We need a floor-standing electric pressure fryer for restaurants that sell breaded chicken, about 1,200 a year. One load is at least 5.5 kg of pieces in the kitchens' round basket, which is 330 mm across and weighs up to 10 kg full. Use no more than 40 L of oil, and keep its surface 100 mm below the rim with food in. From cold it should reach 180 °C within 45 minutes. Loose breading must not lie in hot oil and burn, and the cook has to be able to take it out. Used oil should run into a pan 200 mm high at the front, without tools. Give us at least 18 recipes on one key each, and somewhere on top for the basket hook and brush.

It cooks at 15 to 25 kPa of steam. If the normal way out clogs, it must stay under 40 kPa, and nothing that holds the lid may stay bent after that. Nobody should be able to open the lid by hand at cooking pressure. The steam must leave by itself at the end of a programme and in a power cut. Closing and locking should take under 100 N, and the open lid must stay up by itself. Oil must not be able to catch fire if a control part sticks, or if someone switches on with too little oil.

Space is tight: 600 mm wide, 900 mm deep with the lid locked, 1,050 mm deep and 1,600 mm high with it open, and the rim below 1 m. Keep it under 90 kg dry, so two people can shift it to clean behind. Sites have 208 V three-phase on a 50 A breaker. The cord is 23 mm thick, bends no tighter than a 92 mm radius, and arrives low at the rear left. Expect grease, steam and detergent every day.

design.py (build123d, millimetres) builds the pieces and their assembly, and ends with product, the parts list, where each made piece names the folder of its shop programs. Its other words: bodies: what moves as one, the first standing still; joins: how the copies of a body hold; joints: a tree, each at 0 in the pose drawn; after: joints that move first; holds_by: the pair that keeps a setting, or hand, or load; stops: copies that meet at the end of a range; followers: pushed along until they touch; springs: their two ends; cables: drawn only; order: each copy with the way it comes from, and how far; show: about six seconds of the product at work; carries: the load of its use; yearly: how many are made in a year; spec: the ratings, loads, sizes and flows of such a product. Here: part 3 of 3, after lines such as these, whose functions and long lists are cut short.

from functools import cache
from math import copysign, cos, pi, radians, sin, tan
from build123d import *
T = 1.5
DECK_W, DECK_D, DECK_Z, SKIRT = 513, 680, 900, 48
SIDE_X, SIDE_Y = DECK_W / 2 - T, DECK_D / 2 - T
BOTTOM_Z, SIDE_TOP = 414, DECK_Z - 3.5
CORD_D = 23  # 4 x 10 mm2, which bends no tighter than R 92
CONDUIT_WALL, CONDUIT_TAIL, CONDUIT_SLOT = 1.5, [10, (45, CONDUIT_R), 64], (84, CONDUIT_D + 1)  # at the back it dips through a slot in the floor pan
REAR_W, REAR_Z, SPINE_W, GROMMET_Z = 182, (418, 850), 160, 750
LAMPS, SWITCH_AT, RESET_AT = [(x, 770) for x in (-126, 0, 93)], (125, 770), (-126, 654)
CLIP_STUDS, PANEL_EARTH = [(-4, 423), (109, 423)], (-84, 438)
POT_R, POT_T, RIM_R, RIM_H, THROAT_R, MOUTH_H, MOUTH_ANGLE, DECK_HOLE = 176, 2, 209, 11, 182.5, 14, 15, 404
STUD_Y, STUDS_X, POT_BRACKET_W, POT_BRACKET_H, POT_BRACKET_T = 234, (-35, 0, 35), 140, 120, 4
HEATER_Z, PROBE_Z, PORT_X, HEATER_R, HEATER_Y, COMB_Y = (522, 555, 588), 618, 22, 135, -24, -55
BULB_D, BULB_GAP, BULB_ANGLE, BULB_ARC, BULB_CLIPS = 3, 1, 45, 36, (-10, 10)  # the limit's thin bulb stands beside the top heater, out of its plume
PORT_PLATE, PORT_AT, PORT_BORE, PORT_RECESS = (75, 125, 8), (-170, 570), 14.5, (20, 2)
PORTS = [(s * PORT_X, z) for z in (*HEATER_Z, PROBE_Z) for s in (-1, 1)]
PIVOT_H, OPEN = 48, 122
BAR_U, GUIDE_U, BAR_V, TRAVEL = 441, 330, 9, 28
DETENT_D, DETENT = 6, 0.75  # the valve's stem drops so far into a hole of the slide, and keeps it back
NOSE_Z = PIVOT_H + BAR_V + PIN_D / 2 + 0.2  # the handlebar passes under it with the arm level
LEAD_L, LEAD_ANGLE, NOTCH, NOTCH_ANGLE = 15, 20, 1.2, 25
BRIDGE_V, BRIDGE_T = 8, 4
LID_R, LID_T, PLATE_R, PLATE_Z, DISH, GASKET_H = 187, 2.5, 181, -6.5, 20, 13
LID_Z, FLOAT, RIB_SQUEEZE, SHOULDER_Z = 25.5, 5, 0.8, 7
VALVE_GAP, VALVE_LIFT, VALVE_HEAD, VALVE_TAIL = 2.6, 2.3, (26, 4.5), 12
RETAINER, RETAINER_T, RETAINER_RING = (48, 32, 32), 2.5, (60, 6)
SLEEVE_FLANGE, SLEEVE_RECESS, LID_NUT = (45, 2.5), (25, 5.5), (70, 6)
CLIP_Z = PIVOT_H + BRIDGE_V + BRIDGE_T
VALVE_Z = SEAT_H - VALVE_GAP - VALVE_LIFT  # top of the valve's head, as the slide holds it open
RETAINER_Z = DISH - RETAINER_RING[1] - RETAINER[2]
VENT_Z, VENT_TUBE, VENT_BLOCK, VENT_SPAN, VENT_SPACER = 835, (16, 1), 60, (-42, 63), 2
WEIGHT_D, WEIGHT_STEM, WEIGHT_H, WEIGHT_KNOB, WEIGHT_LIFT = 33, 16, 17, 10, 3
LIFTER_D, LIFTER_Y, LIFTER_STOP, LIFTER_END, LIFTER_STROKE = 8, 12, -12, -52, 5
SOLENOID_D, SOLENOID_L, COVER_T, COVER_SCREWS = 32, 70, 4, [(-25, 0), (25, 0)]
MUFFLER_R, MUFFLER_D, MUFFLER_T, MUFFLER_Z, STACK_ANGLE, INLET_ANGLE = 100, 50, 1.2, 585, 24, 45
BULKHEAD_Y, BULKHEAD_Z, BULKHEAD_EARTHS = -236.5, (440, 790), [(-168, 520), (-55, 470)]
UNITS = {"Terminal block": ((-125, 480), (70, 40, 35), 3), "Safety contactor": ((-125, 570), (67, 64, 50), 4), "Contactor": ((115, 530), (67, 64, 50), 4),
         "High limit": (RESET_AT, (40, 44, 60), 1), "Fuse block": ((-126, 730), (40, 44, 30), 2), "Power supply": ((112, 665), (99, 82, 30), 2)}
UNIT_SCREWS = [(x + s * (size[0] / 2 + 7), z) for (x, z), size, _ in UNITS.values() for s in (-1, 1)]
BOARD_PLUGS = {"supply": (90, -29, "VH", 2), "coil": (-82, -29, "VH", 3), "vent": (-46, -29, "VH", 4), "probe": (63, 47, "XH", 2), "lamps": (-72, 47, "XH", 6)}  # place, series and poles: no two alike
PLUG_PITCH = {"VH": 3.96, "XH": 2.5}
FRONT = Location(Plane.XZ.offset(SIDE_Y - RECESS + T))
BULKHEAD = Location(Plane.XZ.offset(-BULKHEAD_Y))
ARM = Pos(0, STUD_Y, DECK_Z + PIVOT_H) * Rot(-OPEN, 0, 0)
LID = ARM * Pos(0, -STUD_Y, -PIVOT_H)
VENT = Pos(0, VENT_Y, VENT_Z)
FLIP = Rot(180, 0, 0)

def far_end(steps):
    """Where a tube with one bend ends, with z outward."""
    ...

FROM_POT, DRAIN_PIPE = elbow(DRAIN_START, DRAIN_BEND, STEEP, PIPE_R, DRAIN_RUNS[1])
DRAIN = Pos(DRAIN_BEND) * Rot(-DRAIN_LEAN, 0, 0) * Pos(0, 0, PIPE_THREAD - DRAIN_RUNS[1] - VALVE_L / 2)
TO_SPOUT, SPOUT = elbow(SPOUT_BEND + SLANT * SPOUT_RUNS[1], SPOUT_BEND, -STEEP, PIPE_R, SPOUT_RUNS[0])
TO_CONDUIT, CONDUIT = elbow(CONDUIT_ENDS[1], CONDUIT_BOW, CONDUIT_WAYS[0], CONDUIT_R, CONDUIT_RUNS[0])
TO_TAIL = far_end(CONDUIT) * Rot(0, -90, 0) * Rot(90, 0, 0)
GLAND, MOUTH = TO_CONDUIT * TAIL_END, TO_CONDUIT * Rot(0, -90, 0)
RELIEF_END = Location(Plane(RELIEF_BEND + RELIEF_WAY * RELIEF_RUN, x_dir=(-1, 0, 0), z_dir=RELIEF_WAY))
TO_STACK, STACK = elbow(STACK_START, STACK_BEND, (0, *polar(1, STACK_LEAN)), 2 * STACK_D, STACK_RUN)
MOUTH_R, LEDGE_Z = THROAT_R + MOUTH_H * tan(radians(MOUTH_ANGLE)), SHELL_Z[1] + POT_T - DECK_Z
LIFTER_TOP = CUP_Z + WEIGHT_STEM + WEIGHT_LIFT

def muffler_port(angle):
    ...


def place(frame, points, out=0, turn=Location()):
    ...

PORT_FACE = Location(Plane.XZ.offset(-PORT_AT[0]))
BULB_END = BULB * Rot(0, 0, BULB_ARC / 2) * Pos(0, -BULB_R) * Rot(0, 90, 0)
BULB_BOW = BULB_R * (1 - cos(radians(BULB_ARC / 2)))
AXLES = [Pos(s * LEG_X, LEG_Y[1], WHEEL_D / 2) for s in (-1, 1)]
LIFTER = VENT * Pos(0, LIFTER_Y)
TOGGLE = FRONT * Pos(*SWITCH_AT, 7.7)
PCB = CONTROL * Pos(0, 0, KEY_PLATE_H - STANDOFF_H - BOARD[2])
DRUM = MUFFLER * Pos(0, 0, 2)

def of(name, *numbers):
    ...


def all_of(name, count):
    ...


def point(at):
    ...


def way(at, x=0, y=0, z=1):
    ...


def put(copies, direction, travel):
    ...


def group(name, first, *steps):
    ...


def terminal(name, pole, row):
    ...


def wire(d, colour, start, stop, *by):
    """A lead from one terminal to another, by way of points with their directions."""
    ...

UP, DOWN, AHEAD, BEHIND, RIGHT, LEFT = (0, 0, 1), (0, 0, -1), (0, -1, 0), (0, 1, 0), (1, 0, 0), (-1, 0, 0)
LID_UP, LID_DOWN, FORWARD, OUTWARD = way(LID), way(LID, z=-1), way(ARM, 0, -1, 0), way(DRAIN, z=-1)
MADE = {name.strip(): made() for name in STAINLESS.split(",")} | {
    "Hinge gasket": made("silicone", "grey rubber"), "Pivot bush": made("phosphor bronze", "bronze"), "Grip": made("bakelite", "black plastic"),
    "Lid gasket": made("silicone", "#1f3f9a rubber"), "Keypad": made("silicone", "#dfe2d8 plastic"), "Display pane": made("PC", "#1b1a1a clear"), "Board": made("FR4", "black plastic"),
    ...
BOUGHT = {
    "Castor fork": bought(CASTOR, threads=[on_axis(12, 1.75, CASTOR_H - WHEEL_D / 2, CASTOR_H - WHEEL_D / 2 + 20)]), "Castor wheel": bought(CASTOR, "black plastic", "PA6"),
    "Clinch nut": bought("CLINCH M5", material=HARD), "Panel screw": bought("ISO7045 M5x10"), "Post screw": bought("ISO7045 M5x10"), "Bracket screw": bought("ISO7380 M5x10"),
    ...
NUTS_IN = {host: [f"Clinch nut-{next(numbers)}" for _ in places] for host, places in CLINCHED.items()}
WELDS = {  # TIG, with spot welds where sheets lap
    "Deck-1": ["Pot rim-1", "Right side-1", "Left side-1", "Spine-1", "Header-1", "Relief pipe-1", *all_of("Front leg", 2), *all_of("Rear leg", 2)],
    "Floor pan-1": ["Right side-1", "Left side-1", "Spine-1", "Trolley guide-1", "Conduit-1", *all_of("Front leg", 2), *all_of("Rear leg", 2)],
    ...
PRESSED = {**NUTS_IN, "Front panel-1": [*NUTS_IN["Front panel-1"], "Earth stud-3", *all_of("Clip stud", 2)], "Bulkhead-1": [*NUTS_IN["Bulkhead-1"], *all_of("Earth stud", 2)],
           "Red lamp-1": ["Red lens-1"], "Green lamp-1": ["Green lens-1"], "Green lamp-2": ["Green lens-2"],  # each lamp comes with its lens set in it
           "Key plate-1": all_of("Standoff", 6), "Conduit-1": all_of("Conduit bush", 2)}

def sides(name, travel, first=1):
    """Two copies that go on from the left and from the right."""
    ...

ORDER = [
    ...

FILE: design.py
    *[step for n in (1, 2) for step in (group(f"castor {n}", f"Castor fork-{n}", put(f"Castor wheel-{n}", DOWN, 60)), put(f"@castor {n}", DOWN, 30))],
    put("Hinge gasket-1", UP, 10), put(all_of("Stop washer", 3), UP, 10), group("hinge", "Hinge block-1", put(of("Stud", 1, 2, 3), DOWN, 20)), put("@hinge", UP, 30),
    group("latch", "Latch block-1", put(of("Stud", 4, 5, 6), DOWN, 20)), put("@latch", UP, 30),  # bedded on silicone sealant

    *[{"put": copies, "path": path} for n, path in ((0, [(0, 0, -30), (0, 66, 0), (135, 0, 0), (0, 0, -70), (0, 100, 0)]), (3, [(0, 0, -70), (0, -140, 0)]))
      for copies in (of("Stud washer", n + 1, n + 2, n + 3), of("Stud nut", n + 1, n + 3), of("Lock plate", n // 3 + 1), of("Stud nut", n + 2))],
    *[step for n in (1, 2, 3) for step in (group(f"heater {n}", f"Heater-{n}", put(of("Heater seal", 2 * n - 1, 2 * n), AHEAD, 35)),
                                           {"put": [f"@heater {n}"], "path": [(0, 33, 0), (0, 0, 420)]})],
    put(all_of("Heater nut", 6), AHEAD, 28),

    {"put": ["Limit bulb-1"], "turn": {"at": point(BULB_END), "axis": UP, "angle": BULB_ANGLE - 90}, "path": [(PORTS[6][0] + BULB_BOW / 2 - BULB_END.position.X, 0, PROBE_Z - BULB_END.position.Z), (0, -240, 0)]},
    put(["Probe-1", "Limit gland-1"], AHEAD, 45), put(all_of("Bulb clip", 2), UP, 45),
    {"put": ["Insulation-1"], "in_place": "wound"}, put(["Drain valve-1", "Drain lever-1"], OUTWARD, 20), put("Spout-1", OUTWARD, 20),
    put("Vent spacer-1", BEHIND, 20), put("Grommet-1", BEHIND, 10),
    group("lifter", "Lifter-1", put("Lifter seal-1", UP, 30), put("Lifter clip-1", LEFT, 15), put("Lifter spring-1", DOWN, 45), put(["Solenoid-1", "Plunger-1"], DOWN, 25)),
    group("vent", "Vent block-1", put("@lifter", DOWN, 80), put("Exhaust fitting-1", LEFT, 15), put("Vent seal-1", AHEAD, 10)),
    put("@vent", BEHIND, 20), put("Vent housing-1", BEHIND, 65), put(all_of("Vent screw", 2), BEHIND, 75),
    put("Dead weight-1", UP, 55), put("Cap seal-1", UP, 10), put("Vent cap-1", UP, 10), put(all_of("Thumb screw", 2), UP, 15),
    {"put": ["Conduit bush-1"], "path": [way(MOUTH, z=15), (40, 0, 40), (0, -120, 0)]}, put("Conduit bush-2", way(GLAND), 15), put("Cord gland-1", way(GLAND), 20),
    *[put(all_of(name, 2), AHEAD, 110) for name in ("Earth lug", "Lock washer", "Earth nut")],
    put([f"{name}-1" for name in UNITS], AHEAD, 100), put(all_of("Unit screw", len(UNIT_SCREWS)), AHEAD, 120),
    group("controller", "Key plate-1", put(all_of("Standoff", 6), AHEAD, 15), put("Board-1", BEHIND, 10), put(all_of("Board screw", 6), BEHIND, 10),
          put("Display pane-1", AHEAD, 10), put("Keypad-1", AHEAD, 15)),
    group("front", "Front panel-1", put(NUTS_IN["Front panel-1"], BEHIND, 10), put(["Earth stud-3", *all_of("Clip stud", 2)], AHEAD, 15),
          put(["Earth lug-3", *all_of("Cable clip", 2)], BEHIND, 15), put("Lock washer-3", BEHIND, 15), put(["Earth nut-3", *all_of("Clip nut", 2)], BEHIND, 15),
          put(["Red lamp-1", "Red lens-1"], AHEAD, 25), *[put([f"Green lamp-{n}", f"Green lens-{n}"], AHEAD, 25) for n in (1, 2)], put(all_of("Lamp nut", 3), BEHIND, 25),
          put(["Switch-1", "Toggle-1"], BEHIND, 30), put("Switch guard-1", AHEAD, 30), put("Switch boot-1", AHEAD, 30), put("Reset plug-1", AHEAD, 10),
          put("@controller", AHEAD, 20), put(all_of("Bezel spacer", 2), AHEAD, 20), put("Bezel-1", AHEAD, 20), put(all_of("Bezel screw", 2), AHEAD, 25)),
    put("Panel seal-1", AHEAD, 30), put("@front", AHEAD, 50), put(all_of("Panel screw", 4), AHEAD, 15), put(all_of("Rear panel", 2), BEHIND, 60), put(of("Panel screw", 5, 6, 7), BEHIND, 15),
    put("Safety valve-1", way(RELIEF_END), 20),
    group("backsplash", "Backsplash-1", put(all_of("Splash post", 2), BEHIND, 30), put("Splash rail-1", BEHIND, 35)), put("@backsplash", BEHIND, 80), put(all_of("Post screw", 4), BEHIND, 40),
    group("muffler", "Muffler drum-1", put("Stack-1", way(DRUM * Location(muffler_port(STACK_ANGLE))), 10), put("Exhaust pipe-1", way(DRUM * Location(muffler_port(-INLET_ANGLE))), 10),
          put("Cock boss-2", DOWN, 10), put("Muffler back-1", AHEAD, 10), put("Drain cock-2", DOWN, 15)),
    {"put": ["@muffler"], "path": [(-12, 0, 0), (0, 100, 0)]}, put(all_of("Muffler screw", 3), BEHIND, 15),
    put(["Right bracket-1", "Left bracket-1"], UP, 10), put(all_of("Bracket screw", 2), UP, 15),
    group("collector", "Collector tube-1", put("Collector base-1", DOWN, 20), put("Collector ring-1", UP, 30), put("Collector loop-1", BEHIND, 20), put("Cock boss-1", DOWN, 10),
          put("Drain cock-1", DOWN, 15), {"put": ["Collector seal-1"], "in_place": "opened"}), put("@collector", UP, 900), put("Heat plate-1", UP, 820),  # the seal is stretched on
    group("retainer", "Retainer ring-1", put("Retainer-1", LID_DOWN, 10)), group("valve", "Lid valve-1", put("Valve seal-1", LID_UP, 70)),
    group("lid", "Lid-1", put("Lid post-1", LID_DOWN, 45), put("Lid gasket-1", LID_DOWN, 20), put("Lid plate-1", LID_DOWN, 20), put("@valve", LID_DOWN, 75),
          put("Valve spring-1", LID_DOWN, 25), put("@retainer", LID_DOWN, 45), put("Lid spring-1", LID_UP, 50), put("Lid sleeve-1", LID_UP, 25), put("Lid clip-1", LID_UP, 20)),
    group("slide", "Latch slide-1", put("Pull pad-1", LID_UP, 15)),
    group("arm", "Arm bar-1", put(["Bridge-1", *all_of("Cross rod", 2)], RIGHT, 10), put("Arm bar-2", RIGHT, 10), put("Pivot bush-1", RIGHT, 15), put("Pivot bush-2", LEFT, 15),
          put("@lid", LID_DOWN, 50), put("Lid nut-1", LID_UP, 15), put("@slide", LID_UP, 50), put("Pin-2", RIGHT, 160), put(of("Pin clip", 3, 4), LID_UP, 20),
          put("Handlebar-1", RIGHT, 200), *sides("Grip", 50), *sides("Grip screw, thread lock", 80)),
    put("@arm", UP, 60), put(all_of("Friction washer", 2), AHEAD, 40), put("Pin-1", RIGHT, 160), put(of("Pin clip", 1, 2), LID_UP, 20)]

# Leads. The heaters stand in delta behind two contactors in series; two phases feed the control supply through the fuses and the switch.
# The board cycles the second contactor. The first is held in by the control supply through the high limit, so limit and switch each cut the heat if the second sticks.
# The limit trips at 220 C. Its bulb reads the oil while it is covered, and the top heater when that runs dry.
# The cord is the installer's, from a 50 A breaker. The leads to the front panel have 300 of slack, and are drawn without it
CORD, FLOOR_RUN = MOUTH * Pos(0, 0, 15), BOTTOM_Z + 14  # the sheath ends straight out of the bush, and only the cores turn up to their terminals
CORD_WAY = [GLAND * Pos(0, 0, 100), TO_CONDUIT * TO_TAIL * far_end([*CONDUIT_TAIL[:2], 0]), TO_CONDUIT * TO_TAIL * Pos(CONDUIT_TAIL[0], 0) * Rot(0, 90, 0),
            TO_CONDUIT * far_end([*CONDUIT[:2], 0]), TO_CONDUIT * Pos(CONDUIT[0], 0) * Rot(0, 90, 0), CORD * FLIP]
PHASES = ("black", "red", "blue")
POLES = {(s, row): FRONT * Pos(*SWITCH_AT) * Pos(s * 6, row * 11, -27) * FLIP for s in (-1, 1) for row in (-1, 1)}
PLUGS = {name: [PCB * Pos(x + (k - (poles - 1) / 2) * PLUG_PITCH[series], y) * FLIP for k in range(poles)] for name, (x, y, series, poles) in BOARD_PLUGS.items()}
ENDS = place(PORT_FACE, PORTS[:6], 32)
EARTHS = [*[at * Rot(0, 90, 0) * Pos(0, 0, 5) for at in place(BULKHEAD, BULKHEAD_EARTHS, 0.5)], FRONT * Pos(*PANEL_EARTH, -T - 0.5) * Rot(-90, 0, 0) * Pos(0, 0, 5)]
CABLES = [
    {"d": CORD_D, "finish": "black rubber", "through": [["frame", point(at), way(at, z=-1)] for at in CORD_WAY]},
    wire(5, "green", CORD, EARTHS[0]), wire(3, "green", EARTHS[1], EARTHS[2], ((-35, -280, 485), AHEAD)),
    *[wire(5, colour, CORD, terminal("Terminal block", k, -1)) for k, colour in enumerate(PHASES)],
    *[wire(5, colour, terminal("Terminal block", k, 1), terminal("Safety contactor", k + 1, -1)) for k, colour in enumerate(PHASES)],
    *[wire(5, colour, terminal("Safety contactor", k + 1, 1), terminal("Contactor", k + 1, 1), ((0, -292, 587 - 6 * k), RIGHT)) for k, colour in enumerate(PHASES)],
    *[wire(4, PHASES[(k + 1) // 2 % 3], terminal("Contactor", (k + 1) // 2 % 3 + 1, -1), end, ((65, -296, 492 + 4 * k), LEFT)) | {"finish": f"{PHASES[(k + 1) // 2 % 3]} rubber"}
      for k, end in enumerate(ENDS)],  # silicone, 200 C
    *[wire(2.5, PHASES[k], terminal("Terminal block", k, 1), terminal("Fuse block", k, -1), ((-180 - 4 * k, -290, 530), UP), ((-180 - 4 * k, -290, 680), UP)) for k in (0, 1)],
    *[wire(2.5, PHASES[k], terminal("Fuse block", k, 1), POLES[2 * k - 1, 1], ((0, -275, 750 + 4 * k), RIGHT)) for k in (0, 1)],
    *[wire(2.5, PHASES[k], POLES[2 * k - 1, -1], terminal("Power supply", k, -1), ((172 + 4 * k, -285, 680), DOWN)) for k in (0, 1)],
    *[wire(2, ("red", "black")[k], terminal("Power supply", k, 1), PLUGS["supply"][k]) for k in (0, 1)],
    wire(2, "yellow", terminal("Power supply", 0, 1), terminal("High limit", 0, 1), ((0, -285, 690), LEFT)), wire(2, "yellow", terminal("High limit", 0, -1), terminal("Safety contactor", 0, 1)),
    wire(2, "black", terminal("Safety contactor", 0, -1), terminal("Power supply", 1, 1), ((-110, -305, 530), RIGHT), ((-65, -285, 620), UP), ((0, -285, 705), RIGHT)),
    *[wire(2, "white", PLUGS["coil"][k], terminal("Contactor", 0, 2 * k + 1), ((40, -302, 560 + 4 * k), RIGHT)) for k in (0, -1)],
    *[wire(2, "white", PLUGS["lamps"][2 * n + k], FRONT * Pos(x + 4 * k - 2, z, -20) * FLIP) for n, (x, z) in enumerate(LAMPS) for k in (0, 1)],
    *[wire(1.5, "white", PLUGS["probe"][k], PORT_FACE * Pos(PORT_X + 3 * k - 1.5, PROBE_Z, PORT_PLATE[2] + 20)) for k in (0, 1)],
    wire(1.5, "brown", BULKHEAD * Pos(RESET_AT[0] + 20, RESET_AT[1], 30) * Rot(0, 90, 0), PORT_FACE * Pos(*PORTS[6], PORT_PLATE[2] + 20)) | {"finish": "stainless steel"},  # capillary
    wire(1.5, "brown", PORT_FACE * Pos(*PORTS[6]) * FLIP, BULB_END) | {"finish": "stainless steel"},
    *[wire(2, "orange", PLUGS["vent"][min(s, 0)], LIFTER * Pos(s * 3, 0, VENT_SPAN[0] - SOLENOID_L) * FLIP, ((-20 + 2 * s, -290, 570), DOWN), ((CLIP_STUDS[0][0], -322 + s, 439), RIGHT), ((CLIP_STUDS[1][0], -322 + s, 439), RIGHT),
           ((170 + s, -236, FLOOR_RUN), BEHIND), ((235 + s, 0, FLOOR_RUN), BEHIND), ((180 + s, 200, FLOOR_RUN), BEHIND), ((s * 1.5, SIDE_Y - 10, GROMMET_Z), BEHIND), ((s * 1.5, SIDE_Y + 8, GROMMET_Z), BEHIND),
           ((s * 1.5, SIDE_Y + 20, GROMMET_Z - 30), DOWN)) for s in (-1, 1)]]

SHUT, LATCHED = {"lid": OPEN}, {"lid": OPEN, "latch": TRAVEL}
BAR, RELIEF_BAR = 0.21, 0.33  # cooking, and with the safety valve blowing
HALF_THRUST = round(RELIEF_BAR / 10 * pi * MOUTH_R**2 / 2)  # newtons that the lid puts on each of hinge and latch
product = {
    "name": "Electric pressure fryer",
    "yearly": 1200,
    "pieces": {name: entry(name) for name, entry in MADE.items()} | BOUGHT,
    "bodies": {
        "frame": ["Deck-1"],
        "arm": [*all_of("Arm bar", 2), *all_of("Cross rod", 2), "Bridge-1", "Lid sleeve-1", "Lid nut-1", *all_of("Pivot bush", 2)],
        "slide": ["Latch slide-1", "Pull pad-1", "Handlebar-1", "Pin-2", *of("Pin clip", 3, 4), *all_of("Grip", 2), *all_of("Grip screw, thread lock", 2)],
        "lid": ["Lid-1", "Lid post-1", "Lid plate-1", "Lid gasket-1", "Retainer ring-1", "Retainer-1", "Lid clip-1", "Lid spring-1", "Valve spring-1"],  # the springs ride with it
        "lid valve": ["Lid valve-1", "Valve seal-1"], "weight": ["Dead weight-1"], "lifter": ["Lifter-1", "Lifter seal-1", "Lifter clip-1", "Plunger-1"],
        "drain": ["Drain lever-1"], "toggle": ["Toggle-1"], "left wheel": ["Castor wheel-1"], "right wheel": ["Castor wheel-2"]},
    "joins": [*[[a, b, "weld"] for a, others in WELDS.items() for b in others], *[[b, a, "press"] for a, others in PRESSED.items() for b in others],
              *[[clip, held, "clamp"] for clip in all_of("Bulb clip", 2) for held in ("Heater-3", "Limit bulb-1")], ["Exhaust fitting-1", "Exhaust pipe-1", "clamp"], ["Panel seal-1", "Header-1", "glue"],
              ["Lid clip-1", "Lid post-1", "snap"], ["Insulation-1", "Pot shell-1", "tie"], ["Collector ring-1", "Pot cone-1", "rests"], ["Heat plate-1", "Collector ring-1", "rests"]],
    "joints": [
        {"name": "lid", "type": "hinge", "on": "frame", "moves": "arm", "at": point(ARM), "axis": RIGHT, "range": [0, OPEN], "holds_by": "hand"},
        {"name": "latch", "type": "slide", "on": "arm", "moves": "slide", "at": point(ARM * Pos(0, -BAR_U, BAR_V)), "axis": FORWARD, "range": [0, TRAVEL], "after": SHUT,
         "holds_by": ["Lid valve-1", "Latch slide-1"]},
        # The round lid is also free to turn on its post
        {"name": "float", "type": "slide", "on": "arm", "moves": "lid", "at": point(LID * Pos(0, 0, CLIP_Z)), "axis": LID_UP, "range": [0, FLOAT], "after": LATCHED},
        {"name": "lid valve", "type": "slide", "on": "lid", "moves": "lid valve", "at": point(LID * Pos(0, 0, VALVE_Z)), "axis": LID_UP, "range": [-FLOAT - DETENT, VALVE_LIFT]},
        {"name": "lifter", "type": "slide", "on": "frame", "moves": "lifter", "at": point(LIFTER), "axis": DOWN, "range": [0, LIFTER_STROKE]},
        {"name": "weight", "type": "slide", "on": "frame", "moves": "weight", "at": point(VENT), "axis": UP, "range": [-WEIGHT_LIFT, VENT_SPAN[1] - LIFTER_TOP - WEIGHT_H - WEIGHT_KNOB]},
        {"name": "drain", "type": "hinge", "on": "frame", "moves": "drain", "at": point(DRAIN), "axis": RIGHT, "range": [0, 90], "holds_by": ["Drain lever-1", "Drain valve-1"]},
        {"name": "power", "type": "hinge", "on": "frame", "moves": "toggle", "at": point(TOGGLE), "axis": LEFT, "range": [0, 24], "holds_by": ["Toggle-1", "Switch-1"]},
        *[{"name": name, "type": "hinge", "on": "frame", "moves": name, "at": point(at), "axis": RIGHT} for name, at in zip(("left wheel", "right wheel"), AXLES)]],
    "stops": [{"joint": "lid", "at": 0, "between": ["Arm bar-1", "Backsplash-1"]}, {"joint": "lid", "at": OPEN, "between": ["Lid gasket-1", "Pot rim-1"]},
              *[{"joint": "latch", "at": at, "between": ["Handlebar-1", "Arm bar-1"]} for at in (0, TRAVEL)],
              {"joint": "float", "at": 0, "between": ["Lid clip-1", "Lid sleeve-1"]}, {"joint": "float", "at": FLOAT, "between": ["Lid-1", "Arm bar-1"]},
              {"joint": "lifter", "at": 0, "between": ["Lifter clip-1", "Vent block-1"]}, {"joint": "lifter", "at": LIFTER_STROKE, "between": ["Plunger-1", "Solenoid-1"]}],
    "followers": [{"joint": "lid valve", "between": ["Lid valve-1", "Latch slide-1"], "toward": 1}, {"joint": "weight", "between": ["Dead weight-1", "Lifter-1"], "toward": -1}],
    "springs": [{"copy": "Lid spring-1", "from": ["lid", point(LID * Pos(0, 0, LID_Z + LID_T))], "to": ["arm", point(ARM * Pos(0, -STUD_Y, BRIDGE_V - SLEEVE_FLANGE[1]))]},
                {"copy": "Valve spring-1", "from": ["lid", point(LID * Pos(0, 0, RETAINER_Z + RETAINER_T))], "to": ["lid valve", point(LID * Pos(0, 0, VALVE_Z - VALVE_HEAD[1]))]},
                {"copy": "Lifter spring-1", "from": ["frame", point(LIFTER * Pos(0, 0, VENT_SPAN[0] + 10))], "to": ["lifter", point(LIFTER * Pos(0, 0, LIFTER_STOP - 0.7))]}],
    "cables": CABLES,
    "order": ORDER,
    "carries": [{"on": all_of("Heater comb", 2) + all_of("Basket lug", 2), "newtons": 120}],
    "spec": {"volts": 208, "watts": 10500, "ambient": 55, "size": [DECK_W, None, None], "hot": {heater: 350 for heater in all_of("Heater", 3)},
             "flows": [{"of": "cooking oil", "bar": BAR, "in": point(FROM_POT * Pos(DRAIN_PIPE[0], 0)), "out": point(TO_SPOUT * Pos(SPOUT[0], 0)), "open": {"drain": 90}, "shut": {"drain": 0}, "bore": 12},
                       {"of": "steam", "bar": BAR, "in": (0, POT_R + 30, VENT_Z), "out": point(TO_STACK * Pos(STACK[0], 0)), "open": {"lifter": 0}, "shut": {"lifter": LIFTER_STROKE}, "bore": 5}],
             "loads": [{"in": "Pot shell-1", "bar": RELIEF_BAR}, {"joint": "latch", "newtons": 100}, {"on": "Pin-1", "newtons": HALF_THRUST, "way": UP},
                       {"on": "Latch block-1", "newtons": HALF_THRUST, "way": UP, "at": (0, STUD_Y - BAR_U - TRAVEL, DECK_Z + NOSE_Z + NOTCH)}],
             "work": [{"drive": "latch", "by": "hand", "out": "lid valve", "travel": VALVE_LIFT}]},
    "show": [{"move": {"power": 24}, "seconds": 0.3}, {"light": True, "seconds": 0.3}, {"move": {"lid": OPEN}, "seconds": 1.5}, {"move": {"latch": TRAVEL}, "seconds": 0.5},
             {"move": {"lifter": LIFTER_STROKE, "float": FLOAT}, "seconds": 0.6}, {"move": {"lifter": 0, "float": 0}, "seconds": 0.4}, {"move": {"latch": 0}, "seconds": 0.5},
             {"move": {"lid": 0}, "seconds": 1.5}, {"move": {"drain": 90}, "seconds": 0.6}],
}
